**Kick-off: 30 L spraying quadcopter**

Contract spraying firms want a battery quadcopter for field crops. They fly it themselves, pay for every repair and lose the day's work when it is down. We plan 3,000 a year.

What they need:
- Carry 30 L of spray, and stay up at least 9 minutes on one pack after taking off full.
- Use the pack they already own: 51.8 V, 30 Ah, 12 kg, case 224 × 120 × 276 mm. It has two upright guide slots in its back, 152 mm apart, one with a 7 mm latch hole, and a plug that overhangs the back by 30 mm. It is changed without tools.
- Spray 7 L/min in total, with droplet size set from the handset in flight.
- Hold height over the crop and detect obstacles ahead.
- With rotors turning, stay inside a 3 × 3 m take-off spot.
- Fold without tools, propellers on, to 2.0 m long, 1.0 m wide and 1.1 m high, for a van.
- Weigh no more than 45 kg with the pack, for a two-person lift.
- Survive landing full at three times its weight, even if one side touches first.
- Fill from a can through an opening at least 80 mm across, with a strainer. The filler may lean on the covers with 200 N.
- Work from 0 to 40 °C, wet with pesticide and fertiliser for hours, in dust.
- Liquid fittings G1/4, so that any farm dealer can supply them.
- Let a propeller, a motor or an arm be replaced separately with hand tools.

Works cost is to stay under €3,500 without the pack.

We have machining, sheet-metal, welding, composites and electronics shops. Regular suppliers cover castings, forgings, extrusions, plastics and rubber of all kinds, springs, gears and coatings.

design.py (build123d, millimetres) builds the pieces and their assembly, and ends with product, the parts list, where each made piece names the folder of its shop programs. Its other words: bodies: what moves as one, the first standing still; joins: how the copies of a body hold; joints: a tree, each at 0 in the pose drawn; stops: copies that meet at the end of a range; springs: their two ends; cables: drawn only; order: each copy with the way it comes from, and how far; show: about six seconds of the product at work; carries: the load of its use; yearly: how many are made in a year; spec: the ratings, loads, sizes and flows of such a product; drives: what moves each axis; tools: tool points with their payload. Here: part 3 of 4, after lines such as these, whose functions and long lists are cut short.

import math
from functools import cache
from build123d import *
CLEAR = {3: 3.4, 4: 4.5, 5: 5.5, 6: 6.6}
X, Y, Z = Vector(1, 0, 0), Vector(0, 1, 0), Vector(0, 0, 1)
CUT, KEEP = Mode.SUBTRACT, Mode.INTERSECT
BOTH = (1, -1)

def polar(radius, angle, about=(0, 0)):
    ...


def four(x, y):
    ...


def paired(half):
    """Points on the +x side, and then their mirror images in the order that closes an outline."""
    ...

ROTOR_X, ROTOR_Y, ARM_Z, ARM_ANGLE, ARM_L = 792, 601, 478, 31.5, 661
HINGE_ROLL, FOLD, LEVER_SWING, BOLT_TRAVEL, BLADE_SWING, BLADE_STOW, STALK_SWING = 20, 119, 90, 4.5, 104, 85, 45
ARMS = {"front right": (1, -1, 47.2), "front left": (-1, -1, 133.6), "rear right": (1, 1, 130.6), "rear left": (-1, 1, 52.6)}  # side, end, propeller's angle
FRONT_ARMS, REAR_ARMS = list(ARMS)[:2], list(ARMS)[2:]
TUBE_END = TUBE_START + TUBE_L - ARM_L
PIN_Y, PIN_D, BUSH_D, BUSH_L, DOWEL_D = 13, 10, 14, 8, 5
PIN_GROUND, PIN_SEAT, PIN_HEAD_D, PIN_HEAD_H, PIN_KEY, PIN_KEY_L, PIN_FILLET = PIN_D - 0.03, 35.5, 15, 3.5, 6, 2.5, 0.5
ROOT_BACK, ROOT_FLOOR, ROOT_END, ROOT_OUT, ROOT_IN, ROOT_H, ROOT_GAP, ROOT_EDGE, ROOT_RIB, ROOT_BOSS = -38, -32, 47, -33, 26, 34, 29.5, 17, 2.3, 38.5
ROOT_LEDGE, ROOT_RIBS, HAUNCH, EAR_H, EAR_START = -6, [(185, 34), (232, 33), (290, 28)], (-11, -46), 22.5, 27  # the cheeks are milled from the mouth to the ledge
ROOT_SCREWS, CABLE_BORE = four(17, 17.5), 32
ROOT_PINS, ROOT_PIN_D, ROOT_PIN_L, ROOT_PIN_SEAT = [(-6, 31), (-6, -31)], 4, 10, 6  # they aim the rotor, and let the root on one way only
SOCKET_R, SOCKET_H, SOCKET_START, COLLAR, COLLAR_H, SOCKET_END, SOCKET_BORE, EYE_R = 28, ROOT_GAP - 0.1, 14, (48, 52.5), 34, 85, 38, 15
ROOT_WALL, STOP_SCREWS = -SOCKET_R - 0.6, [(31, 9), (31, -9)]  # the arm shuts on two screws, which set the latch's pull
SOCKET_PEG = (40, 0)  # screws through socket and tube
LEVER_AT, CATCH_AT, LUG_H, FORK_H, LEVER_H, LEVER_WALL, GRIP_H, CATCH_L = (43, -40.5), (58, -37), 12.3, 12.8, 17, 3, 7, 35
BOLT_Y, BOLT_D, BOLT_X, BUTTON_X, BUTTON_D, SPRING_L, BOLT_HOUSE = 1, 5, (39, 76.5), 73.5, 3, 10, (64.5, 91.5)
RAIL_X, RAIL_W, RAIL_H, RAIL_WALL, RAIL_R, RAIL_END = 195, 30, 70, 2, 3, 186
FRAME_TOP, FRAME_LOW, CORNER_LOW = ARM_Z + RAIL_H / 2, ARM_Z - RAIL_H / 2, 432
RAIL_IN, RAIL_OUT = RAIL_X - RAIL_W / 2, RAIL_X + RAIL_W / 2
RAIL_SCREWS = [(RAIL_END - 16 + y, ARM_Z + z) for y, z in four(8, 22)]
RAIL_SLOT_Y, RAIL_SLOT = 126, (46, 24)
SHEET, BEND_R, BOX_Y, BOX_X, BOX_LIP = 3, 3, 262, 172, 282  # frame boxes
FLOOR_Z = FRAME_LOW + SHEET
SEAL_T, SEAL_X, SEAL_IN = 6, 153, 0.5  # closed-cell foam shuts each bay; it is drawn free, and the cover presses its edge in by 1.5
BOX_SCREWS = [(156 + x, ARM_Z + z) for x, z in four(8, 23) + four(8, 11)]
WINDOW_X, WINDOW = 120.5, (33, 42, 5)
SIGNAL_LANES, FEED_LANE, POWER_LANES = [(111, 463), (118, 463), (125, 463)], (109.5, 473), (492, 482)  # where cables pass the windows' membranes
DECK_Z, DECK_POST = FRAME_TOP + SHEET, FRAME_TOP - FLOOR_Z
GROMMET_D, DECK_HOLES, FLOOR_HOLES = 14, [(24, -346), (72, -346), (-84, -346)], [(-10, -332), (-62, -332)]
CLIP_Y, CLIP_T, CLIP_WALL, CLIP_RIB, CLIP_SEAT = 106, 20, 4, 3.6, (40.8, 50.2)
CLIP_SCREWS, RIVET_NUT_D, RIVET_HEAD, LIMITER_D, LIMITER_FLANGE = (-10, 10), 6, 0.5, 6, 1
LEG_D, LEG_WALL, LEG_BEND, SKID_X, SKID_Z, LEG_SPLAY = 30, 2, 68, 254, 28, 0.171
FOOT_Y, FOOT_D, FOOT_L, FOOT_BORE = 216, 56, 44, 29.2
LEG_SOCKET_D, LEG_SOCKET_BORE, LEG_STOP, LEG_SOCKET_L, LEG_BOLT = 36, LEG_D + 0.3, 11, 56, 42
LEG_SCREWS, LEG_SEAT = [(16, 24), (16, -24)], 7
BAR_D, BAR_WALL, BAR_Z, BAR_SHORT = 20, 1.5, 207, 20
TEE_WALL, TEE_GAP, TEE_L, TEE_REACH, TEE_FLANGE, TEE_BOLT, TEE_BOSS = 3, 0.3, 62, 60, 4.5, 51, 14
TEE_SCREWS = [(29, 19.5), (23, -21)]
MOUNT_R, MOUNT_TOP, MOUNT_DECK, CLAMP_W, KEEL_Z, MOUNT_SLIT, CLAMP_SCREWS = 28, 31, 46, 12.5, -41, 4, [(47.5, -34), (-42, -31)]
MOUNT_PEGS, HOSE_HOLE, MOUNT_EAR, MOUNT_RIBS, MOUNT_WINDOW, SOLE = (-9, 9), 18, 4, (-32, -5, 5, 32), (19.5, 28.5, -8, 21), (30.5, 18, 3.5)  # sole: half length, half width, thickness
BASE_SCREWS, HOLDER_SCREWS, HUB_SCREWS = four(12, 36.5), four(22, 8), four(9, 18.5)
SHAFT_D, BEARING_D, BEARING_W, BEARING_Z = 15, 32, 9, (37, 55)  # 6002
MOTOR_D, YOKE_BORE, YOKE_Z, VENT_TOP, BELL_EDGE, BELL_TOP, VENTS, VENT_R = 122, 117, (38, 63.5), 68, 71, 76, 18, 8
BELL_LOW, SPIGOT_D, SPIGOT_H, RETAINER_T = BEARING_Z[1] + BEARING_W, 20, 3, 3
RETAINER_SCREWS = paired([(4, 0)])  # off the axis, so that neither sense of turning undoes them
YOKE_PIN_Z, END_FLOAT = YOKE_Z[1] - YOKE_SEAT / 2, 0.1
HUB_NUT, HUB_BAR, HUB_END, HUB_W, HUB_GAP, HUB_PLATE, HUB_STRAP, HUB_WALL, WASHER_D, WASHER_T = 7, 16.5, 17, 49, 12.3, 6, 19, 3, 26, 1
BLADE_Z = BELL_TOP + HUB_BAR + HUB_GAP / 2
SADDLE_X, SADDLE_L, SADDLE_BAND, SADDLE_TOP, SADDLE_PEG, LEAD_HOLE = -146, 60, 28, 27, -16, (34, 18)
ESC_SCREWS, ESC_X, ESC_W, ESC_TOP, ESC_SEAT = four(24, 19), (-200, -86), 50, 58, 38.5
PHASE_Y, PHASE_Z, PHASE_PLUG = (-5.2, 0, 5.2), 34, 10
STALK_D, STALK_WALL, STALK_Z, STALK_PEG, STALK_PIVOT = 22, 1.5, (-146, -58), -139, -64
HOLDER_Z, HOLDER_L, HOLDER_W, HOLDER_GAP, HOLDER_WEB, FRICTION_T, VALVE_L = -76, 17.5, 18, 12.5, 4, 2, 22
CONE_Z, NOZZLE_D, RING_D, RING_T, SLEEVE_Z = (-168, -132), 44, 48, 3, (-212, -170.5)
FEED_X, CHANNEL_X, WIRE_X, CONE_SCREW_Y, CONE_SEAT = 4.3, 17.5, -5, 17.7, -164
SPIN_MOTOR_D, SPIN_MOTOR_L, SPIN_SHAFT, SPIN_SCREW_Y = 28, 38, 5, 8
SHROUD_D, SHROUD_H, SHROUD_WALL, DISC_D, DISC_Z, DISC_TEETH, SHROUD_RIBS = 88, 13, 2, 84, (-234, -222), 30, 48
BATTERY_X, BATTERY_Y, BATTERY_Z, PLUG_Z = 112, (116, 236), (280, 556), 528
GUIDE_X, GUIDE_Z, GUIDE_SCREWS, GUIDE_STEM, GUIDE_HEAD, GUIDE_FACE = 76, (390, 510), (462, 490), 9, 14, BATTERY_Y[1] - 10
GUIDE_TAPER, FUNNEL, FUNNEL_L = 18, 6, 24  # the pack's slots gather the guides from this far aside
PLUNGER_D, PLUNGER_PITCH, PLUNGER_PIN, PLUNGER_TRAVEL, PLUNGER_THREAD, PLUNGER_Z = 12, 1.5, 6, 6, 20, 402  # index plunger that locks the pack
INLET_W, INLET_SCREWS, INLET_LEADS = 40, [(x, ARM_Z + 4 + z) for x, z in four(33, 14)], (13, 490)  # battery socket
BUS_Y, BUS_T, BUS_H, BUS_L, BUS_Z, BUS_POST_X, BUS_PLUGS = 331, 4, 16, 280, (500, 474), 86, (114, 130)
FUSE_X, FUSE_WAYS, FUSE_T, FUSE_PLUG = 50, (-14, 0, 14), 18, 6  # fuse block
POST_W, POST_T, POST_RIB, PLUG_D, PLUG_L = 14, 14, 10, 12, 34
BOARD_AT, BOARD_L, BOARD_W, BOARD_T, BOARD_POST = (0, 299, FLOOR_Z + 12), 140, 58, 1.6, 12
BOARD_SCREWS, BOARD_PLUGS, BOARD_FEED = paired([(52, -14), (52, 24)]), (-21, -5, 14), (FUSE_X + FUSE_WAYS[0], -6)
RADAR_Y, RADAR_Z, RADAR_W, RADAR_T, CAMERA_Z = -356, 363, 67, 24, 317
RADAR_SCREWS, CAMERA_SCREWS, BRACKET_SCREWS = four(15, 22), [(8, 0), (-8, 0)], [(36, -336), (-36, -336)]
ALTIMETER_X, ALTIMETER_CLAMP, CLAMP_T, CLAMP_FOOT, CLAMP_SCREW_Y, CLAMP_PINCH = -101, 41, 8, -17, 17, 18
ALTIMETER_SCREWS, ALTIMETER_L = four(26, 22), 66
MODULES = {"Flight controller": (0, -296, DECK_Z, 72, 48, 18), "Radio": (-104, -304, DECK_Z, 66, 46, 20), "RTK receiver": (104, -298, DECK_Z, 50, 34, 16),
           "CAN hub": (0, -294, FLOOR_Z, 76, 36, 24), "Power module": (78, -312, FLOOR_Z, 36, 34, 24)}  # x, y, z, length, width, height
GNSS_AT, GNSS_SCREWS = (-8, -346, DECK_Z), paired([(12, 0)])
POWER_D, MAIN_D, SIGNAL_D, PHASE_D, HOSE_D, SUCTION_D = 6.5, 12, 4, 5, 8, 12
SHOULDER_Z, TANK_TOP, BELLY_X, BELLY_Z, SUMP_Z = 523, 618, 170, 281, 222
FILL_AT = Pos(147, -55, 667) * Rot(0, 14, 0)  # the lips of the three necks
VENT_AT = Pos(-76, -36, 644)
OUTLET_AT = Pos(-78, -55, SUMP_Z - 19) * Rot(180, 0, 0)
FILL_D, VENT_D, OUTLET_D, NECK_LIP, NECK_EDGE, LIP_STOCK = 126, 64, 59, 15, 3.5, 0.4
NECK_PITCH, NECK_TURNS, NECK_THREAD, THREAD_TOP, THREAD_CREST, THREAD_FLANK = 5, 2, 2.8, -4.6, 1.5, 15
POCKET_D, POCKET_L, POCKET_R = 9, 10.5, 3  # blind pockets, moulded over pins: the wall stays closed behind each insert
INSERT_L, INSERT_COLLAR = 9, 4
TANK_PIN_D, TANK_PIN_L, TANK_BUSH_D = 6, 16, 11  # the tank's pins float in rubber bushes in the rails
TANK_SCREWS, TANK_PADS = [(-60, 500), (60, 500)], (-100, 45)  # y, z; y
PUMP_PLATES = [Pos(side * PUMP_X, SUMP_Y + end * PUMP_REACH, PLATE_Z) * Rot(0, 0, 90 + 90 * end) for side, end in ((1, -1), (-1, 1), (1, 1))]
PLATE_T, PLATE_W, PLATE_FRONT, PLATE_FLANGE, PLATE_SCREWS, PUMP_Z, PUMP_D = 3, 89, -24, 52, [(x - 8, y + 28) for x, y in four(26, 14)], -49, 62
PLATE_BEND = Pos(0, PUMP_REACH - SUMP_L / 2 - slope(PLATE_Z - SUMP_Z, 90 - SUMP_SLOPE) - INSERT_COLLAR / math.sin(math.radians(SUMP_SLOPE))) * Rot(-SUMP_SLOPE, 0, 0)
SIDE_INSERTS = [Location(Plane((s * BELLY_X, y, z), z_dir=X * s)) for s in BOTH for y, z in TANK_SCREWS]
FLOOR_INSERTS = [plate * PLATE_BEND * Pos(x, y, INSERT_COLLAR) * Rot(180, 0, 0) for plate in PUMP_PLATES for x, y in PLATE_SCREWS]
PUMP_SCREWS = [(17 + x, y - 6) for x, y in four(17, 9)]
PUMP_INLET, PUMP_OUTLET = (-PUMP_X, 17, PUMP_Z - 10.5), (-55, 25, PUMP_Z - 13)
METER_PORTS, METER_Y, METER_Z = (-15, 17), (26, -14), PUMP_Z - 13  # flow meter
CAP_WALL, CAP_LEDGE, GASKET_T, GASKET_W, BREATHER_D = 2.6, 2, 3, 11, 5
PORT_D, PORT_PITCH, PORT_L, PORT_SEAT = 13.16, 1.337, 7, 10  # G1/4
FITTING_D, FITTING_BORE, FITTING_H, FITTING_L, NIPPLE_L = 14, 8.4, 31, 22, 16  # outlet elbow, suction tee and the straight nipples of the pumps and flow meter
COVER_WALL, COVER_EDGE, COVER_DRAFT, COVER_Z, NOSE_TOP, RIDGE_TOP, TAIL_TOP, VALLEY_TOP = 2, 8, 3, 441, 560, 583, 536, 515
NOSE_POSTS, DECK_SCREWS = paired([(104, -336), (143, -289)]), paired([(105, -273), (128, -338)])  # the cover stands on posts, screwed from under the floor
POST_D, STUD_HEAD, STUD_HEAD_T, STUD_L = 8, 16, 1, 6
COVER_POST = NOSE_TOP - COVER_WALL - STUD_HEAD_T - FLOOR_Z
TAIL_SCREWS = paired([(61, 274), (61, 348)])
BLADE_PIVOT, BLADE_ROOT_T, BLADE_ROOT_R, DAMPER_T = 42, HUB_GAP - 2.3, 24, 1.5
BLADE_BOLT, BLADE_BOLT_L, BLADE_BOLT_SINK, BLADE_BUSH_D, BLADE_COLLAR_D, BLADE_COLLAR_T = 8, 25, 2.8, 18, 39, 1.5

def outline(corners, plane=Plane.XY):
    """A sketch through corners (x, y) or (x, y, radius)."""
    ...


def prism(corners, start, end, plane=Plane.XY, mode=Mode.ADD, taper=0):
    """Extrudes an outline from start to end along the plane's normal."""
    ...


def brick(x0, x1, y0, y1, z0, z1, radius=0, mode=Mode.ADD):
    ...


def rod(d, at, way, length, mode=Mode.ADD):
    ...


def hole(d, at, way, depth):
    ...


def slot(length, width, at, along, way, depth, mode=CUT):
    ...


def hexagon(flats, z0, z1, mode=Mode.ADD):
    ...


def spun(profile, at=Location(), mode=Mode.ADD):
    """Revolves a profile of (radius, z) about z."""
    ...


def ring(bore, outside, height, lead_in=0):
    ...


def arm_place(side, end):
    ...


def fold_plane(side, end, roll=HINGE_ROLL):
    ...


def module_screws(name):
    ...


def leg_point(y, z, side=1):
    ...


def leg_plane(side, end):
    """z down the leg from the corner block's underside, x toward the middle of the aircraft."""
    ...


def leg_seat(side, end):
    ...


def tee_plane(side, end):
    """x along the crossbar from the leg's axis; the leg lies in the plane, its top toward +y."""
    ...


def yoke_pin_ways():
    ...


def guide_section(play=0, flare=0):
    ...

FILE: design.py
def make_nozzle_plug():
    """A mated pair; the socket seals the way to the disc motor."""
    with BuildPart() as plug:
        spun([(0, -8), (3, -8), (3, 0), (4.1, 0), (4.1, 5), (3.5, 5), (3.5, 7), (4.1, 7), (4.1, 16), (2.6, VALVE_L), (0, VALVE_L)])
    return plug.part


def pump_foot():
    brick(-6, 40, -21, 9, PUMP_Z, -PLATE_T, 4)
    for x, y in PUMP_SCREWS:
        hole(4, (x, y, -PLATE_T), -Z, 8)


def make_pump():
    axis, r = Vector(0, 0, PUMP_Z), PUMP_D / 2
    with BuildPart() as pump:
        pump_foot()
        rod(PUMP_D, axis + X * -16, X, 59)
        for angle in range(45, 360, 90):
            rod(7, axis + Vector(-16, *polar(r, angle)), X, 59)  # ribs over the motor's tie screws
        for x0, x1, half, drop in ((-23, -16, 27, 0), (-72, -23, 25, 0), (-97, -72, 17, 2)):
            prism([(y, PUMP_Z - drop + z, 4) for y, z in paired([(half, -half), (half, half)])], x0, x1, Plane.YZ)
        rod(8, axis + Vector(-42, -27, 13), X, 28)
        for port in (PUMP_INLET, PUMP_OUTLET):
            hole(PORT_D, port, -Y, 10)
        for d, x0, x1 in ((8.06, -62, 43), (31, -10, 32), (26, -56, -38)):
            hole(d, axis + X * x0, X, x1 - x0)
    return pump.part


def make_pump_rotor():
    axis = Vector(0, 0, PUMP_Z)
    with BuildPart() as rotor:
        rod(8, axis + X * -61.9, X, 103)
        rod(30, axis + X * -9, X, 40)
        rod(19, axis + Vector(-53, 0, 2), X, 12)  # the eccentric that works the diaphragm
    return rotor.part


def make_flow_meter():
    with BuildPart() as meter:
        pump_foot()
        brick(-28, 40, METER_Y[1] + 6, METER_Y[0] - 6, METER_Z - 12, -22, 4)
        for x in METER_PORTS:
            rod(20, (x, METER_Y[1], METER_Z), Y, METER_Y[0] - METER_Y[1])
            hole(6, (x, METER_Y[1], METER_Z), Y, 50)
            for y, s in zip(METER_Y, BOTH):
                hole(PORT_D, (x, y, METER_Z), Y * -s, 10)
    return meter.part

def hose_fitting(through=False):
    """An elbow on a G1/4 stud, or with a way straight through as well, a tee."""
    r, knee = FITTING_D / 2, (0, 0, FITTING_H)
    top = FITTING_H + (FITTING_L if through else r + 0.3)
    with BuildPart() as fitting:
        hexagon(16, 0, 4)
        spun([(0, -PORT_L), (PORT_D / 2, -PORT_L), (PORT_D / 2, 4), (r - 1.3, 4), (r - 1.3, FITTING_H - r - 2), (r + 0.2, FITTING_H - r), (r + 0.2, top, 1 if through else r - 1), (0, top)])
        spun([(0, 0), (r - 1, 0), (r - 1, 10), (r, 11), (r, FITTING_L, 1), (0, FITTING_L)], Pos(knee) * Rot(0, 90, 0))
        hole(FITTING_BORE, (0, 0, -PORT_L), Z, PORT_L + (top if through else FITTING_H + 3.5))
        hole(FITTING_BORE - 0.4, knee, X, FITTING_L)
    return fitting.part


def hose_nipple(hose):
    """A straight fitting on a G1/4 stud"""
    with BuildPart() as nipple:
        hexagon(16, 0, 4)
        spun([(0, -PORT_L), (PORT_D / 2, -PORT_L), (PORT_D / 2, 2), (hose / 2 + 1, 2), (hose / 2 + 1, NIPPLE_L, 1), (0, NIPPLE_L)])
        hole(hose / 2 + 2, (0, 0, -PORT_L), Z, PORT_L + NIPPLE_L)
    return nipple.part


def strainer(neck, depth):
    r, flange = neck / 2 - NECK_LIP - 1, neck / 2 - GASKET_W - 2
    with BuildPart() as basket:
        spun([(0, -depth), (r - 4, -depth), (r, 0), (flange, 0), (flange, GASKET_T - 0.1), (r - 1, GASKET_T - 0.1), (r - 5, 1 - depth), (0, 1 - depth)])
        with Locations((0, 0, -depth / 2 - 2)), PolarLocations(r - 2, 10):
            Box(10, r / 3, depth - 12, mode=CUT)
    return basket.part


def make_tank_insert():
    # without its knurl, which is 0.6 wider than the pocket and melts into its wall
    r = POCKET_D / 2 + 0.02
    with BuildPart() as insert:
        spun([(0, -INSERT_L), (r - 0.6, -INSERT_L), (r, 2 - INSERT_L), (r, 0), (7, 0), (7, INSERT_COLLAR), (2.5, INSERT_COLLAR), (2.5, 1.5 - INSERT_L), (0, 1.5 - INSERT_L)])
    return insert.part


def make_grommet(opening=GROMMET_D, panel=SHEET, bore=GROMMET_D - 4):
    r = opening / 2
    with BuildPart() as grommet:
        spun([(bore / 2, -1.5), (r - 0.2, -1.5), (r + 0.8, 0), (r, 0), (r, panel), (r + 1, panel), (r + 1, panel + 1.5), (bore / 2, panel + 1.5)])
    return grommet.part


def edge_grommet(opening, panel):
    """Lines an opening in a panel whose back is z = 0."""
    grown = lambda by: Face(opening.wire().offset_2d(by)) if by else opening.face()
    with BuildPart() as grommet:
        for by, z, height in ((0.6, -1.2, 1.2), (0, 0, panel), (1.5, panel, 1.2)):
            extrude(Pos(0, 0, z) * grown(by), amount=height, dir=Z)
        extrude(grown(-1.5), amount=10, both=True, mode=CUT)
    return grommet.part


def window_grommet(power):
    """Its membrane seals round each cable."""
    ways = [(SIGNAL_D, *lane) for lane in (*SIGNAL_LANES, FEED_LANE)] + [(POWER_D, x, z) for x in BUS_PLUGS for z in POWER_LANES if power]
    with BuildSketch() as opening:
        RectangleRounded(*WINDOW)
    with BuildPart() as grommet:
        extrude(opening.sketch, amount=SHEET / 2, both=True)
        for z in (SHEET / 2, -SHEET / 2 - 1.2):
            extrude(Pos(0, 0, z) * Face(opening.wire().offset_2d(0.6)), amount=1.2, dir=Z)
        for d, x, z in ways:
            hole(d, (x - WINDOW_X, z - ARM_Z, -SHEET), Z, 2 * SHEET)
    return grommet.part


def make_breather():
    """Lets air in as the pumps draw, and shuts against the liquid; it is drawn open."""
    r, top = BREATHER_D / 2 + 0.15, GASKET_T + CAP_WALL
    with BuildPart() as valve:
        spun([(1, -7), (1.6, -7), (r - 0.3, -1), (r + 0.35, GASKET_T - 0.3), (r, GASKET_T), (r, top), (4, top), (4, top + 0.8), (1.4, top + 0.8)])
    return valve.part


def make_rivet_nut():
    # as set, without the collar that it folds behind the wall
    r = RIVET_NUT_D / 2
    with BuildPart() as nut:
        spun([(2, -10), (r - 0.4, -10), (r, -9.6), (r, 0), (3.45, 0), (3.45, RIVET_HEAD), (2.35, RIVET_HEAD), (2.35, -5.5), (2, -5.5)])
    return nut.part


def make_clip_limiter():
    r, top = LIMITER_D / 2, CLIP_WALL + LIMITER_FLANGE
    with BuildPart() as limiter:
        spun([(2.15, 0), (r, 0), (r, CLIP_WALL), (4.1, CLIP_WALL), (4.1, top), (2.15, top)])
    return limiter.part


def make_friction_pad():
    with BuildPart() as pad:
        brick(-6, 6, -11, 11, 0, FRICTION_T, 1)
        hole(4.2, (0, 0, 0), Z, FRICTION_T)
    return pad.part


def make_tank_pad():
    with BuildPart() as pad:
        brick(-9, 9, -25, 25, 0, SHOULDER_Z - FRAME_TOP, 3)
    return pad.part


def make_side_pad():
    """Centres the tank's belly between the rails; its top, toward +y, leads it in."""
    thick = RAIL_IN - BELLY_X + 2
    with BuildPart() as pad:
        prism([(-25, 0), (30, 0), (30, 2), (10, thick), (-25, thick)], -40, 40, Plane.YZ)
    return pad.part


def make_battery():
    (front, back), (low, top) = BATTERY_Y, BATTERY_Z
    with BuildPart() as pack:
        brick(-BATTERY_X, BATTERY_X, front, back, low, top, 10)
        chamfer(pack.edges().group_by(Axis.Z)[0] + pack.edges().group_by(Axis.Z)[-1], 3)
        prism(paired([(104, top - 1), (100, top + 14, 4)]), -178, -198, Plane.XZ)
        brick(-72, 72, 160, 216, top - 22, top + 5, 8, CUT)
        prism(paired([(52, back - 10), (52, back + 30, 10)]), PLUG_Z, top)
        for s in BOTH:
            prism([(s * GUIDE_X + x, y) for x, y in guide_section(0.3)], low, GUIDE_Z[1], mode=CUT)
            brick(s * INLET_LEADS[0] - 1.5, s * INLET_LEADS[0] + 1.5, back + 10, back + 22, PLUG_Z - 16, PLUG_Z)
            loft([outline(guide_section(0.3, flare), Plane((s * GUIDE_X, 0, z))) for flare, z in ((FUNNEL, low), (0, low + FUNNEL_L))], ruled=True, mode=CUT)
            brick(s * 76, s * 105, 174, 202, top - 1, top + 15, 2)  # the blocks that carry its handle
            for k in range(5):
                brick(s * (BATTERY_X - 2), s * 120, front + 18 + 18 * k, front + 30 + 18 * k, low + 25, top - 50, mode=CUT)
        hole(PLUNGER_PIN + 1, (GUIDE_X, GUIDE_FACE, PLUNGER_Z), -Y, PLUNGER_TRAVEL + 1)  # a steel-lined socket for the latch
        brick(-60, 60, back - 4, back - 3, top - 0.6, top, mode=CUT)  # the seam of its plug's housing
        rod(12, (-50, front + 26, top), Z, 1.5)  # its switch
    return pack.part


def make_battery_socket():
    back = BATTERY_Y[1]
    with BuildPart() as socket:
        brick(-INLET_W, INLET_W, back + 5, BOX_Y, 460, PLUG_Z, 2)
        for s in BOTH:
            brick(s * INLET_LEADS[0] - 1.5, s * INLET_LEADS[0] + 1.5, back + 9.5, back + 22.5, PLUG_Z - 18, PLUG_Z, mode=CUT)
            rod(14, (s * INLET_LEADS[0], BOX_Y, INLET_LEADS[1]), Y, 8)
        for x, z in INLET_SCREWS:
            hole(4, (x, BOX_Y, z), -Y, 11)
    return socket.part


def make_battery_latch():
    with BuildPart() as body:
        rod(PLUNGER_D, (0, 0, 0), -Z, PLUNGER_THREAD)
        chamfer(body.edges().group_by(Axis.Z)[0], 0.9)
        hexagon(14, 0, 7)
        hole(PLUNGER_PIN + 0.06, (0, 0, 7), -Z, 40)
    return body.part


def make_battery_latch_pin():
    r, tip = PLUNGER_PIN / 2, -PLUNGER_THREAD - PLUNGER_TRAVEL
    with BuildPart() as pin:
        spun([(0, tip), (r - 0.5, tip), (r, tip + 0.5), (r, 7), (7.5, 7), (7.5, 16, 4), (12.5, 21, 2), (12.5, 26, 2), (6, 31, 6), (0, 31)])
    return pin.part


def make_cable_lug():
    with BuildPart() as lug:
        brick(-7, INLET_LEADS[0] + 7.5, -7.5, 7.5, 0, 3, 3)
        rod(13, (INLET_LEADS[0], 0, 3), Z, 10)
        hole(6.4, (0, 0, 0), Z, 3)
    return lug.part


def make_drive_plug():
    """A mated single-pole pair; the socket's stud goes through the bus bar, whose face is z = 0."""
    r = PLUG_D / 2
    with BuildPart() as plug:
        spun([(0, -13), (3, -13), (3, 0), (r, 0), (r, 18), (r - 1, 18), (r - 1, 20), (r, 20), (r, PLUG_L - 5), (r - 1.5, PLUG_L), (0, PLUG_L)])
        hexagon(PLUG_D + 1, 0, 5)
    return plug.part


def make_fuse_block():
    """Bridges the bus bars, whose faces are z = 0; each fuse feeds a locking two-pole socket."""
    with BuildPart() as block:
        brick(-23, 23, -17.5, 17.5, 0, FUSE_T, 3)
        for x in FUSE_WAYS:
            brick(x - 5, x + 5, -7, 7, FUSE_T, FUSE_T + FUSE_PLUG, 1.5)
        for z in BUS_Z:
            hole(4, (0, z - sum(BUS_Z) / 2, 0), Z, 10)
    return block.part


def module(name):
    """A cased board with two ears and a row of sockets in three of its sides."""
    length, width, height = MODULES[name][3:]
    with BuildPart() as case:
        brick(-length / 2, length / 2, -width / 2, width / 2, 0, height, 3)
        chamfer(case.edges().group_by(Axis.Z)[-1], 1.2)
        slot(length + 16, 8, (0, 0, 0), X, Z, 2, Mode.ADD)
        for s in BOTH:
            hole(CLEAR[3], (s * (length / 2 + 4), 0, 0), Z, 2)
            brick(s * (length / 2 - 1), s * (length / 2 + 1), 4 - width / 2, width / 2 - 4, height - 10, height - 4)
        brick(5 - length / 2, length / 2 - 5, -width / 2 - 1, 0, height - 10, height - 4)
        if name == "Radio":
            brick(-15, 15, -15, 15, height, height + 7, 3)
            hole(27, (0, 0, height + 3), Z, 4)
            rod(12, (0, 0, height), Z, 7)
            with Locations((0, 0, height + 4.5)), PolarLocations(9, 7):
                Box(8, 1.2, 4)
    return case.part


def make_gnss_antenna():
    with BuildPart() as antenna:
        slot(32, 14, (0, 0, 0), X, Z, 7, Mode.ADD)
        rod(12, (0, 0, 0), Z, 40)
        spun([(0, 38), (24, 38), (24, 52, 6), (0, 52)])
        for x, y in GNSS_SCREWS:
            hole(3, (x, y, 0), Z, 7)
    return antenna.part


def sensor(length, width, height, radius, screws, lens=0):
    with BuildPart() as case:
        brick(-length / 2, length / 2, -width / 2, width / 2, 0, height, radius)
        chamfer(case.edges().group_by(Axis.Z)[-1], 1.5)
        if lens:
            spun([(0, height), (lens / 2, height), (lens / 2, height + 8), (lens / 2 - 1.5, height + 8), (0, height + 6.5)])
        for x, y in screws:
            hole(3, (x, y, 0), Z, 7)
    return case.part


def make_bearing_inner():
    return ring(SHAFT_D, 20.4, BEARING_W)


def make_bearing_outer():
    return ring(20.5, BEARING_D, BEARING_W, 0.3)


def make_screw(kind, d, length):
    """ISO 4762 cap, ISO 7380 button or ISO 4026 set screw."""
    r, key = d / 2, {3: 2, 4: 2.5, 5: 3, 6: 4}[d]
    tip = [(0, -length), (r - 0.12 * d, -length), (r, 0.12 * d - length)]
    cap = {3: 5.5, 4: 7, 5: 8.5, 6: 10}[d] / 2
    head, key = {"Cap": ([(r, 0), (cap, 0), (cap, 0.9 * d), (0.9 * cap, d)], {3: 2.5, 4: 3, 5: 4, 6: 5}[d]),
                 "Button": ([(r, 0), (0.95 * d, 0), (0.95 * d, 0.08 * d), (0.86 * d, 0.22 * d), (0.42 * d, 0.55 * d)], key), "Set": ([(r, 0)], r)}[kind]
    top = head[-1][1]
    with BuildPart() as screw:
        spun([*tip, *head, (0, top)])
        hexagon(key, top, top - 0.45 * d, CUT)
    return screw.part


def make_lock_nut(d):
    flats, body, height = {4: (7, 3.2, 5), 5: (8, 4.7, 6.2), 6: (10, 5.2, 7)}[d]
    with BuildPart() as nut:
        hexagon(flats, 0, body)
        spun([(0, body), (0.47 * flats, body), (0.4 * flats, height), (0, height)])
        hole(d, (0, 0, 0), Z, height)
    return nut.part


def make_dowel(d, length):
    with BuildPart() as pin:
        rod(d, (0, 0, 0), Z, length)
        chamfer(pin.edges().filter_by(GeomType.CIRCLE), 0.3)
    return pin.part


def make_bonding_stud():
    with BuildPart() as stud:
        rod(STUD_HEAD, (0, 0, 0), Z, STUD_HEAD_T)
        rod(4, (0, 0, 0), -Z, STUD_L)
    return stud.part


def make_standoff(length):
    with BuildPart() as post:
        hexagon(5.5, 0, length)
        rod(3, (0, 0, 0), -Z, 6)
        hole(3, (0, 0, length), -Z, 8)
    return post.part


# ---------------------------------------------------------------- where each copy stands, and when it goes in
PLACES, BODIES, JOINS, JOINTS, STOPS, SPRINGS, DRIVES = {}, {"frame": []}, [], [], [], [], []
FLIP = Rot(180, 0, 0)


def aim(at, way, base=Location()):
    return base * Plane(at, z_dir=way).location


def toward(place, way=Z):
    return (place * Pos(way)).position - place.position


def step(steps, copies, way, travel, **words):
    steps.append({"put": copies, **({"from": list(way), "travel": travel} if way is not None else {}), **words})


def copy_of(piece, place, body="frame"):
    PLACES.setdefault(piece, []).append(place)
    name = f"{piece}-{len(PLACES[piece])}"
    BODIES.setdefault(body, []).append(name)
    return name


def put(steps, piece, place, way=None, travel=60, body="frame", join=None, **words):
    """Places a copy and notes its step; way is where it comes from, in the piece's own axes."""
    name = copy_of(piece, place, body)
    step(steps, [name], None if way is None else toward(place, way), travel, **words)
    if join:
        JOINS.append([name, *join])
    return name


def fasten(steps, piece, places, body="frame", travel=12):
    """Screws, nuts, posts or grommets that all go in the same way. A screw in a metal thread that has no lock nut is set in thread locker."""
    names = [copy_of(piece, place, body) for place in places]
    step(steps, names, toward(places[0]), int(piece.rpartition("x")[2]) + 1 if "screw" in piece else travel)
    return names


def bring(steps, name, group, way, travel):
    steps.append({"group": name, "steps": group})
    step(steps, ["@" + name], way, travel)


def hinge(name, on, place, axis=Z, **words):
    JOINTS.append({"name": name, "type": "hinge", "on": on, "moves": name, "at": list(place.position), "axis": list(toward(place, axis)), **words})


def lay_frame(steps):
    for side in BOTH:
        half, turn = [], Rot(0, 0, 90 - 90 * side)
        rail = put(half, "Side rail", turn * Pos(RAIL_X, 0, ARM_Z))
        nuts = fasten(half, "Rivet nut", [aim((RAIL_OUT, s * CLIP_Y, ARM_Z + z), X, turn) for s in BOTH for z in CLIP_SCREWS])
        JOINS.extend([nut, rail, "crimp"] for nut in nuts)
        fasten(half, "Rail grommet", [turn * Plane((RAIL_IN + RAIL_WALL, s * RAIL_SLOT_Y, ARM_Z), x_dir=Y, z_dir=-X).location for s in BOTH])
        fasten(half, "Tank bush", [aim((RAIL_IN + RAIL_WALL, y, z), -X, turn) for y, z in TANK_SCREWS])
        put(half, "Corner block A", turn, Y, 40, join=(rail, "glue"))
        put(half, "Corner block B", turn * Rot(0, 0, 180), Y, 40, join=(rail, "glue"))
        fasten(half, "Button screw M5x12", [aim((RAIL_OUT, s * y, z), X, turn) for s in BOTH for y, z in RAIL_SCREWS])
        if side > 0:
            steps.extend(half)
            put(steps, "Rear frame box", Location(), Y)
        else:
            bring(steps, "left rail", half, -Y, 30)
    put(steps, "Front frame box", Rot(0, 0, 180), Y)
    for end in BOTH:
        fasten(steps, "Button screw M6x12", [aim((x, end * (BOX_Y + SHEET), z), Y * end) for x, z in paired(BOX_SCREWS)])
        for s in BOTH:
            put(steps, "Window grommet" if end > 0 else "Nose grommet", Plane((s * WINDOW_X, end * (BOX_Y + SHEET / 2), ARM_Z), x_dir=X * s, z_dir=Y * -s).location, Z * -s * end, 12)


def lay_skids(steps):
    for side in BOTH:
        group = []
        skid = put(group, "Skid", Rot(0, 0, 90 - 90 * side))
        for end in BOTH:
            put(group, "Foot", aim(leg_point(end * FOOT_Y, SKID_Z, side), Y), join=(skid, "press"), along=skid)
        for end in BOTH:
            leg = leg_plane(side, end).location
            put(group, "Leg socket", leg, -Z)
            fasten(group, "Button screw M5x45", [aim((-LEG_SOCKET_D / 2, 0, LEG_BOLT), -X, leg)])
            fasten(group, "Lock nut M5", [aim((LEG_SOCKET_D / 2, 0, LEG_BOLT), X, leg)])
        bring(steps, skid + " with sockets", group, -Z, 40)
        fasten(steps, "Cap screw M6x16", [leg_seat(side, end).location * Pos(x, y, LEG_SEAT) for end in BOTH for x, y in LEG_SCREWS])
    for end in BOTH:
        tees = [tee_plane(side, end) for side in BOTH]
        middle = Pos(0, tees[0].origin.Y, BAR_Z)
        halves = [("A", "B") if tee.z_dir.Y * end > 0 else ("B", "A") for tee in tees]
        ways = {"A": Z, "B": -Z}
        for tee, (_, inner) in zip(tees, halves):
            put(steps, "Tee half " + inner, tee.location, ways[inner], 30)
        group = []
        bar = put(group, "Crossbar", Plane(middle.position, x_dir=X, z_dir=tees[0].z_dir).location)
        if end < 0:
            lay_altimeter(group, bar, middle * Pos(ALTIMETER_X, 0, 0))
        bring(steps, bar + " fitted out", group, toward(tees[0].location, ways[halves[0][0]]), 30)
        for tee, (outer, _) in zip(tees, halves):
            out = ways[outer]
            put(steps, "Tee half " + outer, tee.location, out, 30)
            for screw, places, seat in (("Button screw M4x16", TEE_SCREWS, TEE_FLANGE), ("Button screw M4x35", [(TEE_BOLT, 0)], TEE_BOSS)):
                fasten(steps, screw, [aim(Vector(p) + out * seat, out, tee.location) for p in places])
                fasten(steps, "Lock nut M4", [aim(Vector(p) - out * seat, -out, tee.location) for p in places])


def lay_altimeter(steps, bar, at):
    for s in BOTH:
        clamp = at * Plane((s * ALTIMETER_CLAMP, 0, 0), x_dir=Y, z_dir=X).location
        put(steps, "Bar clamp", clamp, -Z, 160, join=(bar, "clamp"))
        fasten(steps, "Cap screw M3x14", [aim((7, CLAMP_PINCH, 0), X, clamp)])
    group, plate = [], at * Pos(0, 0, CLAMP_FOOT)
    put(group, "Altimeter plate", plate)
    put(group, "Terrain radar", plate * Pos(0, 0, -SHEET) * FLIP, Z)
    fasten(group, "Button screw M3x8", [plate * Pos(x, y) for x, y in ALTIMETER_SCREWS])
    bring(steps, "terrain radar", group, -Z, 30)
    fasten(steps, "Button screw M3x8", [plate * Pos(x, y, -SHEET) * FLIP for x, y in four(ALTIMETER_CLAMP, CLAMP_SCREW_Y)])


def ready_to_fold(name):
    """The latch is open and the stalk tipped; the hub stands square to the arm, with both blades folded outward."""
    side, end, angle = ARMS[name]
    along = toward(arm_place(side, end), X)
    square = (along.get_signed_angle(X) - angle) % 180 - 90
    outward = math.copysign(BLADE_STOW, Vector(polar(1, angle + square)).cross(along).Z)
    settings = {"safety bolt": BOLT_TRAVEL, "latch": LEVER_SWING, "rotor": round(square, 1), "blade 1": outward, "blade 2": -outward, **({"stalk": STALK_SWING} if end > 0 else {})}
    return {f"{name} {joint}": value for joint, value in settings.items()}


def lay_arm(steps, name):
    side, end, _ = ARMS[name]
    arm, fold, body = arm_place(side, end), fold_plane(side, end).location, name + " fold"
    upward = FLIP if toward(fold).Z < 0 else Location()
    block = f"Corner block {'A' if side == end else 'B'}-{1 if side > 0 else 2}"
    JOINS.extend([pin, block, "press"] for pin in fasten(steps, "Root pin", [aim((ROOT_BACK - ROOT_PIN_SEAT, y, z), X, fold) for y, z in ROOT_PINS]))
    root = put(steps, "Hinge root", fold, X)
    fasten(steps, "Cap screw M6x20", [aim((ROOT_FLOOR, y, z), X, fold) for y, z in ROOT_SCREWS])
    stop, _ = fasten(steps, "Set screw M5x5", [aim((x, ROOT_OUT, z), -Y, fold) for x, z in STOP_SCREWS])
    clip_at = Plane((side * RAIL_OUT, end * CLIP_Y, ARM_Z), x_dir=X * side, z_dir=Y * side * end).location
    clip = put(steps, "Arm clip", clip_at, X)
    fasten(steps, "Clip limiter", [aim((RIVET_HEAD, y, 0), X, clip_at) for y in CLIP_SCREWS], travel=65)
    fasten(steps, "Button screw M4x16", [aim((RIVET_HEAD + CLIP_WALL + LIMITER_FLANGE, y, 0), X, clip_at) for y in CLIP_SCREWS])

    group, pin, saddle = [], fold * Pos(0, PIN_Y) * upward, arm * Pos(SADDLE_X, 0)
    socket = put(group, "Arm socket", fold, body=body)
    catch = put(group, "Catch pin", fold * Pos(*CATCH_AT, -CATCH_L / 2), Z, 40, body, (socket, "press"))
    tube = put(group, "Arm tube", arm, X, 80, body, (socket, "glue"))
    put(group, "Controller saddle", saddle, X, 240, body, (tube, "glue"))
    put(group, "Motor mount", arm, X, 120, body, (tube, "clamp"))
    for s in BOTH:
        put(group, "Fold bush", aim((0, 0, s * (SOCKET_H - BUSH_L)), Z * s, pin), Z, 12, body, (socket, "press"))
        fasten(group, "Set screw M5x6", [aim((*SOCKET_PEG, s * (SOCKET_H - 0.4)), Z * s, fold)], body)
        fasten(group, "Button screw M3x6", [aim((x, s * MOUNT_R, 0), Y * s, arm) for x in (*MOUNT_PEGS, SADDLE_X + SADDLE_PEG)], body)
    fasten(group, "Cap screw M4x25", [aim((x, CLAMP_W, z), Y, arm) for x, z in CLAMP_SCREWS], body)
    put(group, "Tube cap", aim((TUBE_END, 0, 0), X, arm), Z, 12, body, (tube, "glue"))  # a sealant that peels, so that the mount can be drawn off
    bring(steps, name + " arm", group, toward(fold, X), 80)
    put(steps, "Fold pin", pin, Z, 76)
    put(steps, "Pin washer", pin * FLIP * Pos(0, 0, PIN_SEAT), Z, 8)
    fasten(steps, "Button screw M5x12", [pin * FLIP * Pos(0, 0, PIN_SEAT + 1.2)])

    at, latch, slide = fold * Pos(*LEVER_AT), name + " latch", name + " safety bolt"
    bore = lambda x: at * Plane((x, BOLT_Y, 0), x_dir=Z, z_dir=X).location
    lever = put(steps, "Latch lever", at, -Y, 30, latch, turn={"at": list(at.position), "axis": list(toward(fold, -Z)), "angle": 70})
    put(steps, "Wave washer", at * Pos(0, 0, LEVER_H), -Y, 30)
    put(steps, "Latch pin", at * upward * Pos(0, 0, -EAR_H), Z, 50, join=(root, "press"))
    bolt = put(steps, "Safety bolt", bore(BOLT_X[0]), Z, 60, slide)
    button = put(steps, "Bolt button", at * Pos(BUTTON_X, BOLT_Y) * upward, Z, 18, slide, (bolt, "glue"))
    spring = put(steps, "Bolt spring", bore(BOLT_X[1]), Z, 20, latch)
    fasten(steps, "Set screw M6x5", [bore(BOLT_HOUSE[1])], latch)
    SPRINGS.append({"copy": spring, "from": [slide, list(bore(BOLT_X[1]).position)], "to": [latch, list(bore(BOLT_X[1] + SPRING_L).position)]})

    # The front arms never fold before the rear ones, as the battery's weight lies aft.
    first = {joint: value for rear in REAR_ARMS if end < 0 for joint, value in {**STOWED[rear], rear + " fold": FOLD}.items()}
    hinge(body, "frame", fold * Pos(0, PIN_Y), range=[0, FOLD], after={**first, **STOWED[name]}, holds_by=[lever, catch])  # folded, it is the clip that holds it
    hinge(latch, "frame", at, -Z, range=[0, LEVER_SWING], after={slide: BOLT_TRAVEL}, holds_by=[bolt, socket])
    JOINTS.append({"name": slide, "type": "slide", "on": latch, "moves": slide, "at": list(bore(BUTTON_X).position), "axis": list(toward(fold, X)), "range": [0, BOLT_TRAVEL]})
    for joint, value, pair in ((body, 0, [socket, stop]), (body, FOLD, [tube, clip]), (latch, LEVER_SWING, [lever, root]), (slide, 0, [button, lever]), (slide, BOLT_TRAVEL, [button, lever])):
        STOPS.append({"joint": joint, "at": value, "between": pair})


def lay_drive(steps, name):
    side, end, angle = ARMS[name]
    arm, body, rotor = arm_place(side, end), name + " fold", name + " rotor"
    spin = Pos(arm.position) * Rot(0, 0, angle)
    motor, bell_steps, propeller = [], [], []
    base = put(motor, "Motor base", arm, body=body)
    lower, upper = ([copy_of("Bearing outer", arm * Pos(0, 0, z), body), copy_of("Bearing inner", arm * Pos(0, 0, z), rotor)] for z in BEARING_Z)
    step(motor, lower, -Z, 20)
    put(motor, "Bearing spacer", arm * Pos(0, 0, BEARING_Z[0] + BEARING_W), Z, 20, rotor)
    stator = put(motor, "Stator", arm, Z, 40, body, (base, "glue"))
    bell = put(bell_steps, "Motor bell", spin, body=rotor)
    shaft = put(bell_steps, "Motor shaft", spin, Z, 45, rotor, (bell, "press"))
    step(bell_steps, upper, -Z, 30)
    magnets = put(bell_steps, "Magnet ring", spin, -Z, 30, rotor, (bell, "press"))
    for way in yoke_pin_ways():
        put(bell_steps, "Yoke pin", aim(way * (MOTOR_D / 2 - 4.2) + Z * YOKE_PIN_Z, way, spin), Z, 8, rotor, (magnets, "press"))
    JOINS.extend([[lower[0], base, "press"], [upper[1], shaft, "press"]])
    bring(motor, name + " bell", bell_steps, Z, 40)
    put(motor, "Shaft retainer", spin * Pos(0, 0, BEARING_Z[0]) * FLIP, Z, 12, rotor)
    fasten(motor, "Button screw M4x10", [spin * Pos(x, y, BEARING_Z[0] - RETAINER_T) * FLIP for x, y in RETAINER_SCREWS], rotor)
    bring(steps, name + " motor", motor, Z, 20)
    fasten(steps, "Cap screw M4x10", [arm * Pos(x, y, MOUNT_TOP - MOUNT_EAR) * FLIP for x, y in BASE_SCREWS], body)
    put(steps, "Speed controller", arm, Z, body=body)
    fasten(steps, "Cap screw M3x16", [arm * Pos(SADDLE_X + x, y, ESC_SEAT) for x, y in ESC_SCREWS], body)
    hinge(rotor, body, spin)
    # 0.104 N m per A: the motor's rated thrust of 18 kg takes 7.5 N m on these blades, which is 72 A of the controller's 80
    DRIVES.append({"joint": rotor, "by": [stator, magnets], "rated": 7.5, "peak": 14, "speed": 3800 * 6})

    hub, hand = spin * Pos(0, 0, BELL_TOP), "CCW" if side * end < 0 else "CW"
    put(propeller, "Propeller hub", hub, body=rotor)
    roots = [spin * Rot(0, 0, 180 * k) * Pos(BLADE_PIVOT, 0, BLADE_Z) for k in range(2)]
    for k, root in enumerate(roots, 1):
        joint = f"{name} blade {k}"
        put(propeller, "Blade washer", root * Pos(0, 0, -HUB_GAP / 2), Z, 20, rotor)
        washer = put(propeller, "Blade damper", root * Pos(0, 0, -HUB_GAP / 2), Z, 20, rotor)
        moulding = []
        bush = put(moulding, "Blade bush", root, body=joint)
        put(moulding, "Blade " + hand, root, Z, 20, joint, (bush, "overmould"))
        bring(propeller, joint, moulding, Z, 20)
        put(propeller, "Blade washer", root * Pos(0, 0, HUB_GAP / 2 - WASHER_T), Z, 20, rotor)
        put(propeller, "Blade damper", root * Pos(0, 0, HUB_GAP / 2 - DAMPER_T), Z, 20, rotor)
        hinge(joint, rotor, root, range=[-BLADE_SWING, BLADE_SWING], holds_by=[washer, bush])
    put(propeller, "Hub plate", hub * Pos(0, 0, HUB_BAR + HUB_GAP), Z, 20, rotor)
    fasten(propeller, "Blade bolt", [root * Pos(0, 0, HUB_GAP / 2 + HUB_PLATE - BLADE_BOLT_SINK) for root in roots], rotor, 40)
    fasten(propeller, "Lock nut M6", [hub * Pos(s * BLADE_PIVOT, 0, HUB_NUT) * FLIP for s in BOTH], rotor)
    bring(steps, name + " propeller", propeller, Z, 20)
    fasten(steps, "Cap screw M4x25", [hub * Pos(x, y, HUB_BAR) for x, y in HUB_SCREWS], rotor)


def lay_nozzle(steps, name):
    arm, fold, body, disc, group = arm_place(*ARMS[name][:2]), name + " fold", name + " stalk", name + " disc", []
    shroud = arm * Pos(0, 0, SLEEVE_Z[0])
    put(group, "Motor sleeve", arm, body=body)
    motor = [copy_of("Disc motor", arm, body), copy_of("Disc motor rotor", arm, disc)]
    step(group, motor, Z, 80)
    put(group, "Disc shroud", shroud, -Z, 40, body)
    fasten(group, "Button screw M3x10", [shroud * Pos(0, s * SPIN_SCREW_Y, -SHROUD_WALL) * FLIP for s in BOTH], body)
    put(group, "Spray disc", arm * Pos(0, 0, DISC_Z[0]), -Z, 25, disc)
    fasten(group, "Lock nut M4", [arm * Pos(0, 0, DISC_Z[0]) * FLIP], disc)
    put(group, "Nozzle gasket", arm * Pos(0, 0, SLEEVE_Z[1]), Z, 10, body)
    put(group, "Nozzle cone", arm, Z, 10, body)
    fasten(group, "Cap screw M3x12", [arm * Pos(0, s * CONE_SCREW_Y, CONE_SEAT) for s in BOTH], body)
    put(group, "Drip valve", arm * Pos(FEED_X, 0, CONE_Z[1]), Z, 14, body)  # in thread sealant
    put(group, "Nozzle plug", arm * Pos(WIRE_X, 0, CONE_Z[1]), Z, 14, body)
    stalk = put(group, "Stalk", arm, Z, 45, body)
    holder = put(steps, "Stalk holder", arm, -Z, 20, fold)
    fasten(steps, "Cap screw M4x12", [arm * Pos(x, y, KEEL_Z - HOLDER_WEB) * FLIP for x, y in HOLDER_SCREWS], fold)
    put(steps, "Hose sleeve", arm * Pos(0, 0, KEEL_Z - HOLDER_WEB), -Z, 55, fold, (holder, "glue"))
    for s in BOTH:
        fasten(group, "Button screw M3x5", [aim((0, s * STALK_D / 2, STALK_PEG), Y * s, arm)], body)
        pad = put(steps, "Friction pad", arm * Pos(0, s * HOLDER_GAP, STALK_PIVOT) * Rot(90 * s, 0, 0), Y * -s, 25, fold, (holder, "glue"))
    bring(steps, name + " nozzle", group, -Z, 30)
    for s in BOTH:
        fasten(steps, "Button screw M4x10", [aim((0, s * HOLDER_W, STALK_PIVOT), Y * s, arm)], fold)
    hinge(body, fold, arm * Pos(0, 0, STALK_PIVOT), -Y, range=[0, STALK_SWING], holds_by=[pad, stalk])
    STOPS.extend({"joint": body, "at": value, "between": [stalk, holder]} for value in (0, STALK_SWING))
    hinge(disc, body, shroud)
    # The rated torque throws 1.7 L/min at 15,000 rpm, or a pump's whole 4 L/min at 6,500 rpm.
    DRIVES.append({"joint": disc, "by": motor, "rated": 0.08, "peak": 0.14, "speed": 15000 * 6})

def lay_power(steps):
    put(steps, "Battery socket", Location(), -Y, 20)
    fasten(steps, "Cap screw M4x12", [aim((x, BOX_Y + SHEET, z), Y) for x, z in INLET_SCREWS])
    for s in BOTH:
        put(steps, "Battery guide", Pos(s * GUIDE_X, 0), -Y, 20)
        fasten(steps, "Button screw M6x16", [aim((s * GUIDE_X, BOX_Y + SHEET, z), Y) for z in GUIDE_SCREWS])
    at = aim((GUIDE_X, GUIDE_FACE + PLUNGER_THREAD, PLUNGER_Z), Y)
    latch = [copy_of("Battery latch", at), copy_of("Battery latch pin", at, "battery latch")]
    step(steps, latch, Y, 30)
    JOINTS.append({"name": "battery latch", "type": "slide", "on": "frame", "moves": "battery latch", "at": list(at.position), "axis": list(Y), "range": [0, PLUNGER_TRAVEL], "holds_by": latch})
    fasten(steps, "Board standoff", [Pos(x, BOARD_AT[1] + y, FLOOR_Z) for x, y in BOARD_SCREWS])
    put(steps, "Spray board", Pos(BOARD_AT), path=[[0, 0, 5], [0, 100, 0]])
    fasten(steps, "Button screw M3x6", [Pos(BOARD_AT) * Pos(x, y, BOARD_T) for x, y in BOARD_SCREWS])
    group, facing = [], lambda x, y, z, right=X: Plane((x, y, z), x_dir=right, z_dir=-Y).location
    put(group, "Bus bar", facing(0, BUS_Y + BUS_T, BUS_Z[0]))
    for s in BOTH:
        put(group, "Bus insulator", Pos(s * BUS_POST_X, BUS_Y + BUS_T, FLOOR_Z), Y, 20)
    put(group, "Bus bar", facing(0, BUS_Y + BUS_T, BUS_Z[1]), Z, 20)
    fasten(group, "Cap screw M4x14", [facing(s * BUS_POST_X, BUS_Y, z) for s in BOTH for z in BUS_Z])
    studs = [(s * x, z) for s in BOTH for x in BUS_PLUGS for z in BUS_Z]
    fasten(group, "Drive plug", [facing(x, BUS_Y, z) for x, z in studs], travel=20)
    fasten(group, "Lock nut M6", [aim((x, BUS_Y + BUS_T, z), Y) for x, z in studs])  # nuts and screw heads on the bars are sealed with insulating varnish
    put(group, "Fuse block", facing(FUSE_X, BUS_Y, sum(BUS_Z) / 2), Z, 20)
    fasten(group, "Button screw M4x12", [aim((FUSE_X, BUS_Y + BUS_T, z), Y) for z in BUS_Z])
    for s, z in zip(BOTH, BUS_Z):
        put(group, "Cable lug", facing(0, BUS_Y, z, X * s), Z, 20)
        fasten(group, "Button screw M6x16", [facing(0, BUS_Y - 3, z)])
        fasten(group, "Lock nut M6", [aim((0, BUS_Y + BUS_T, z), Y)])
    bring(steps, "bus", group, Z, 70)
    fasten(steps, "Cap screw M4x12", [Pos(s * BUS_POST_X, BUS_Y + BUS_T + POST_T / 2, FRAME_LOW) * FLIP for s in BOTH])


def lay_avionics(steps):
    for x, y in DECK_SCREWS + TAIL_SCREWS:
        if abs(y) > BOX_LIP:
            put(steps, "Deck post", Pos(x, y, FLOOR_Z), Z, 20)
            fasten(steps, "Button screw M3x8", [Pos(x, y, FRAME_LOW) * FLIP])
    for floor, holes in ((FLOOR_Z, FLOOR_HOLES), (DECK_Z, DECK_HOLES)):
        if floor == DECK_Z:
            group = []
            put(group, "Deck", Pos(0, 0, FRAME_TOP))
            put(group, "GNSS antenna", Pos(GNSS_AT), Z, 20)
            fasten(group, "Button screw M3x8", [Pos(GNSS_AT) * Pos(x, y, -SHEET) * FLIP for x, y in GNSS_SCREWS])
            bring(steps, "deck", group, Z, 20)
            fasten(steps, "Button screw M3x8", [Pos(x, y, DECK_Z) for x, y in DECK_SCREWS])
        fasten(steps, "Grommet", [Pos(x, y, floor - SHEET) for x, y in holes])
        for name in (name for name, size in MODULES.items() if size[2] == floor):
            put(steps, name, Pos(MODULES[name][:3]), Z, 20)
            fasten(steps, "Button screw M3x5", [Pos(x, y, z + 2) for x, y, z in module_screws(name)])
    group = []
    put(group, "Radar bracket", Location())
    for piece, z, screws in (("Obstacle radar", RADAR_Z, RADAR_SCREWS), ("Camera", CAMERA_Z, CAMERA_SCREWS)):
        at = Plane((0, RADAR_Y, z), x_dir=X, z_dir=-Y).location
        put(group, piece, at, Z, 20)
        fasten(group, "Button screw M3x8", [at * Pos(x, y, -SHEET) * FLIP for x, y in screws])
    bring(steps, "obstacle radar", group, -Z, 20)
    fasten(steps, "Button screw M4x12", [Pos(x, y, FRAME_LOW - SHEET) * FLIP for x, y in BRACKET_SCREWS])
    fasten(steps, "Lock nut M4", [Pos(x, y, FLOOR_Z) for x, y in BRACKET_SCREWS])


def lay_tank(steps):
    for side, rail in zip(BOTH, ("Side rail-1", "Side rail-2")):
        for y in TANK_PADS:
            put(steps, "Tank pad", Pos(side * (RAIL_X - 3), y, FRAME_TOP), Z, 20, join=(rail, "glue"))
        put(steps, "Side pad", Plane((side * RAIL_IN, 0, ARM_Z), x_dir=Y * -side, z_dir=X * -side).location, Z, 20, join=(rail, "glue"))
    group = []
    tank = put(group, "Tank", Location())
    for at in SIDE_INSERTS + FLOOR_INSERTS:
        put(group, "Tank insert", at, Z, 12, join=(tank, "press"))  # pressed in hot
    for at, kind, basket in ((FILL_AT, "Fill", "Fill basket"), (VENT_AT, "Vent", None), (OUTLET_AT, "Outlet", "Outlet strainer")):
        if basket:
            put(group, basket, at, Z, 70)
        seal, body = put(group, kind + " gasket", at, Z, 10), kind.lower() + " cap"
        cap = put(group, kind + " cap", at, Z, 24, body, lead=NECK_PITCH, at=list(at.position))
        JOINTS.append({"name": body, "type": "screw", "on": "frame", "moves": body, "at": list(at.position), "axis": list(toward(at)), "pitch": NECK_PITCH, "range": [0, 360 * (NECK_TURNS + 1)], "comes_out": True, "holds_by": [seal, cap]})
    put(group, "Breather", VENT_AT, Z, 15, "vent cap", ("Vent cap-1", "snap"))
    put(group, "Outlet elbow", ELBOW, Z, 10, "outlet cap")  # its hose is pulled off before this cap is turned
    for plate, pump in zip(PUMP_PLATES, ("front pump", "rear pump", None)):
        put(group, "Pump plate", plate, toward(PLATE_BEND, -Z), 40)
        fasten(group, "Button screw M5x12", [plate * PLATE_BEND * Pos(x, y, -PLATE_T) * FLIP for x, y in PLATE_SCREWS])
        unit = [copy_of("Pump", plate), copy_of("Pump rotor", plate, pump)] if pump else [copy_of("Flow meter", plate)]
        step(group, unit, -Z, 60)
        fasten(group, "Button screw M4x10", [plate * Pos(x, y) for x, y in PUMP_SCREWS])
        if pump:
            hinge(pump, "frame", plate * Pos(0, 0, PUMP_Z), X)
            DRIVES.append({"joint": pump, "by": unit, "rated": 0.3, "peak": 0.5, "speed": 3000 * 6})
            put(group, "Delivery nipple", aim(PUMP_OUTLET, Y, plate), Z, 8)
        else:
            for y, s in zip(METER_Y, BOTH):
                fasten(group, "Delivery nipple", [aim((x, y, METER_Z), Y * s, plate) for x in METER_PORTS], travel=8)
    put(group, "Suction nipple", aim(PUMP_INLET, Y, PUMP_PLATES[0]), Z, 8)
    put(group, "Suction tee", SUCTION_TEE, Z, 8)
    bring(steps, "tank", group, Z, 380)
    for s in BOTH:
        fasten(steps, "Tank pin", [aim((s * (BELLY_X + INSERT_COLLAR + TANK_PIN_L), y, z), X * s) for y, z in TANK_SCREWS], travel=50)


def lay_seals(steps):
    for end, kind, box in ((-1, "Nose", "Front frame box-1"), (1, "Rear", "Rear frame box-1")):
        turn, top = Rot(0, 0, 90 - 90 * end), (0, end * (BOX_Y + SEAL_T / 2), 0)
        for s in BOTH:
            put(steps, kind + " end seal", turn * Plane.YZ.offset(s * (SEAL_X + SEAL_T / 2)).location, X, 110, join=(box, "glue"))
        put(steps, kind + " floor seal", turn * Pos(0, 0, FLOOR_Z + SEAL_T / 2), Y, 40, join=(box, "glue"))
        for s in BOTH if end > 0 else (1,):
            put(steps, kind + " top seal", Plane(top, x_dir=X * s, z_dir=Y * -s).location, Y, 20, join=(box if end > 0 else "Deck-1", "glue"))


def lay_covers(steps):
    group = []
    nose = put(group, "Nose cover", Location())
    for x, y in NOSE_POSTS:
        put(group, "Bonding stud", Pos(x, y, FLOOR_Z + COVER_POST), -Z, 130, join=(nose, "glue"))
        put(group, "Cover post", Pos(x, y, FLOOR_Z), -Z, 20)
    bring(steps, "nose cover", group, Z, 150)
    for x, y in NOSE_POSTS:
        put(steps, "Button screw M4x10", Pos(x, y, FRAME_LOW) * FLIP, Z, 25)
    put(steps, "Rear cover", Location(), Z, 150)
    fasten(steps, "Sealing washer", [Pos(x, y, VALLEY_TOP) for x, y in TAIL_SCREWS])
    fasten(steps, "Button screw M3x8", [Pos(x, y, VALLEY_TOP + 1.35) for x, y in TAIL_SCREWS])
    pack = put(steps, "Battery", Location(), Z, 260, "battery", aside={"Battery latch pin-1": list(Y * PLUNGER_TRAVEL)})
    JOINTS.append({"name": "battery", "type": "slide", "on": "frame", "moves": "battery", "at": [0, GUIDE_FACE, GUIDE_Z[1]], "axis": list(Z), "range": [0, GUIDE_Z[1] - BATTERY_Z[0]], "comes_out": True,
                   "after": {"battery latch": PLUNGER_TRAVEL}, "holds_by": ["Battery latch pin-1", pack]})
    STOPS.append({"joint": "battery", "at": 0, "between": [pack, "Battery guide-1"]})


ORDER, STOWED = [], {name: ready_to_fold(name) for name in ARMS}
ELBOW = OUTLET_AT * Pos(0, 0, PORT_SEAT) * Rot(0, 0, -90)
SUCTION_TEE = PUMP_PLATES[1] * Plane(PUMP_INLET, x_dir=X.rotate(Axis.Y, 34), z_dir=Y).location  # its branch points to the elbow's hose
lay_frame(ORDER)
for arm_name in ARMS:
    lay_arm(ORDER, arm_name)
lay_skids(ORDER)
for arm_name in ARMS:
    lay_drive(ORDER, arm_name)
for arm_name in REAR_ARMS:
    lay_nozzle(ORDER, arm_name)
for lay in (lay_power, lay_avionics, lay_tank, lay_seals, lay_covers):
    lay(ORDER)


# ---------------------------------------------------------------- cables and hoses
def on(place, *points, body="frame"):
    return [(body, (place * Pos(*p)).position) for p in points]


def sided(side, *points):
    return [("frame", Vector(side * x, y, z)) for x, y, z in points]


def cable(d, finish, *runs):
    """A cable through corner points, each corner rounded as widely as its neighbours let it, up to five diameters, or more where it bends gently."""
    bodies, points = zip(*(p for run in runs for p in run))
    legs = [b - a for a, b in zip(points, points[1:])]
    ways = [leg.normalized() for leg in legs]
    tans = [0, *(math.tan(math.radians(a.get_angle(b)) / 2) for a, b in zip(ways, ways[1:])), 0]
    through = [(bodies[0], points[0], ways[0])]
    for k in range(1, len(legs)):
        radius = min(5 * d / min(1, 3 * tans[k] + 1e-6), *(legs[j].length / (tans[j] + tans[j + 1] + 1e-6) for j in (k - 1, k)))
        reach = radius * tans[k]
        crown = [(bodies[k], points[k] + (ways[k] - ways[k - 1]).normalized() * (math.hypot(radius, reach) - radius), (ways[k] + ways[k - 1]).normalized())] if tans[k] > 0.5 else []
        for entry in ((bodies[k], points[k] - ways[k - 1] * reach, ways[k - 1]), *crown, (bodies[k], points[k] + ways[k] * reach, ways[k])):
            if min((entry[1] - p).length for p in (through[-1][1], points[-1])) > 0.2:
                through.append(entry)
    through.append((bodies[-1], points[-1], ways[-1]))
    return {"d": d, "finish": finish, "through": [[body, list(p), list(way)] for body, p, way in through]}


def through_fold(name, inward, up):
    """A lane from the root, past the pin and into the tube, where it lies in waves with 40 mm of slack for the fold; inward is toward the side that the arm folds to."""
    side, end, _ = ARMS[name]
    arm, y = arm_place(side, end), -side * end * inward
    waves = [(26 + 40 * k - ARM_L, y - side * end * shift, up) for k, shift in enumerate((0, *(-5, 15) * 5, 0))]
    return on(arm, (ROOT_FLOOR + 4 - ARM_L, y, up)) + on(arm, *waves, body=name + " fold")


def round_corner(side, end, x, z, inward, up):
    """From a window of the frame box round the corner block into its bore."""
    arm = arm_place(side, end)
    return sided(side, (x, end * 228, z)) + on(arm, (ROOT_BACK - 48 - ARM_L, -side * end * inward, up))


def along_rail(side, z, shift=0):
    """Forward through a rail: in at its rear slot, out at its front one, and on between the rail and the tank."""
    inside, outside = RAIL_X - 5 - shift / 2, (RAIL_IN + BELLY_X) / 2
    return sided(side, (142, 167 - shift, z), (inside, 116 - shift / 2, z), (inside, -108, z), (outside, shift - 138, z))


def to_nose(side, x, z, socket_x, socket_y):
    """On from the rail, through a front window, to a socket in a module's side."""
    low = SIGNAL_LANES[0][1]
    return sided(side, ((RAIL_IN + BELLY_X) / 2, -180, z), (x, -225, z), (x, -BOX_Y - 5, z), (x, socket_y, low), (socket_x, socket_y, low))


def to_hub(side, k):
    _, y, _, length, *_ = MODULES["CAN hub"]
    return to_nose(side, *SIGNAL_LANES[k], length / 2 + 1, y + 12 - 4.5 * k)


def drive_cables(name):
    side, end, _ = ARMS[name]
    arm, body, hand = arm_place(side, end), name + " fold", -side * end
    to_controller = lambda inward, up, x: through_fold(name, inward, up) + on(arm, (SADDLE_X + x, hand * inward / 2, up), (SADDLE_X + x, hand * inward / 2, SADDLE_TOP), body=body)
    x, plug_y = BUS_PLUGS[end > 0], BUS_Y - PLUG_L
    for pole, bar, z, finish in zip(BOTH, BUS_Z, POWER_LANES, ("red rubber", "black rubber")):
        start, up = sided(side, (x, plug_y, bar), (x, plug_y - 6, bar), (x, BOX_Y + 10, z)), 2 * (end > 0) + pole * POWER_D / 2
        if end > 0:
            way = round_corner(side, end, x, z, -2, up)
        else:
            way = sided(side, (x, 253, z), (124, 232, z)) + along_rail(side, ARM_Z + up) + on(arm, (ROOT_BACK - 23.4 - ARM_L, hand * -2, up))
        yield cable(POWER_D, finish, start, way, to_controller(-2, up, 5 - 4 * pole))
    if end > 0:
        way = (along_rail(side, ARM_Z - 8.5) + to_hub(side, 1))[::-1] + on(arm, (ROOT_BACK - 48 - ARM_L, hand * -9, -1))
    else:
        way = to_hub(side, 0)[:1:-1] + round_corner(side, end, *SIGNAL_LANES[0], -9, -1)
    yield cable(SIGNAL_D, "grey rubber", way, to_controller(-9, -1, 4))
    for y in PHASE_Y:
        yield cable(PHASE_D, "black rubber", on(arm, (ESC_X[1] + PHASE_PLUG, y, PHASE_Z), (-52, y, PHASE_Z), body=body))
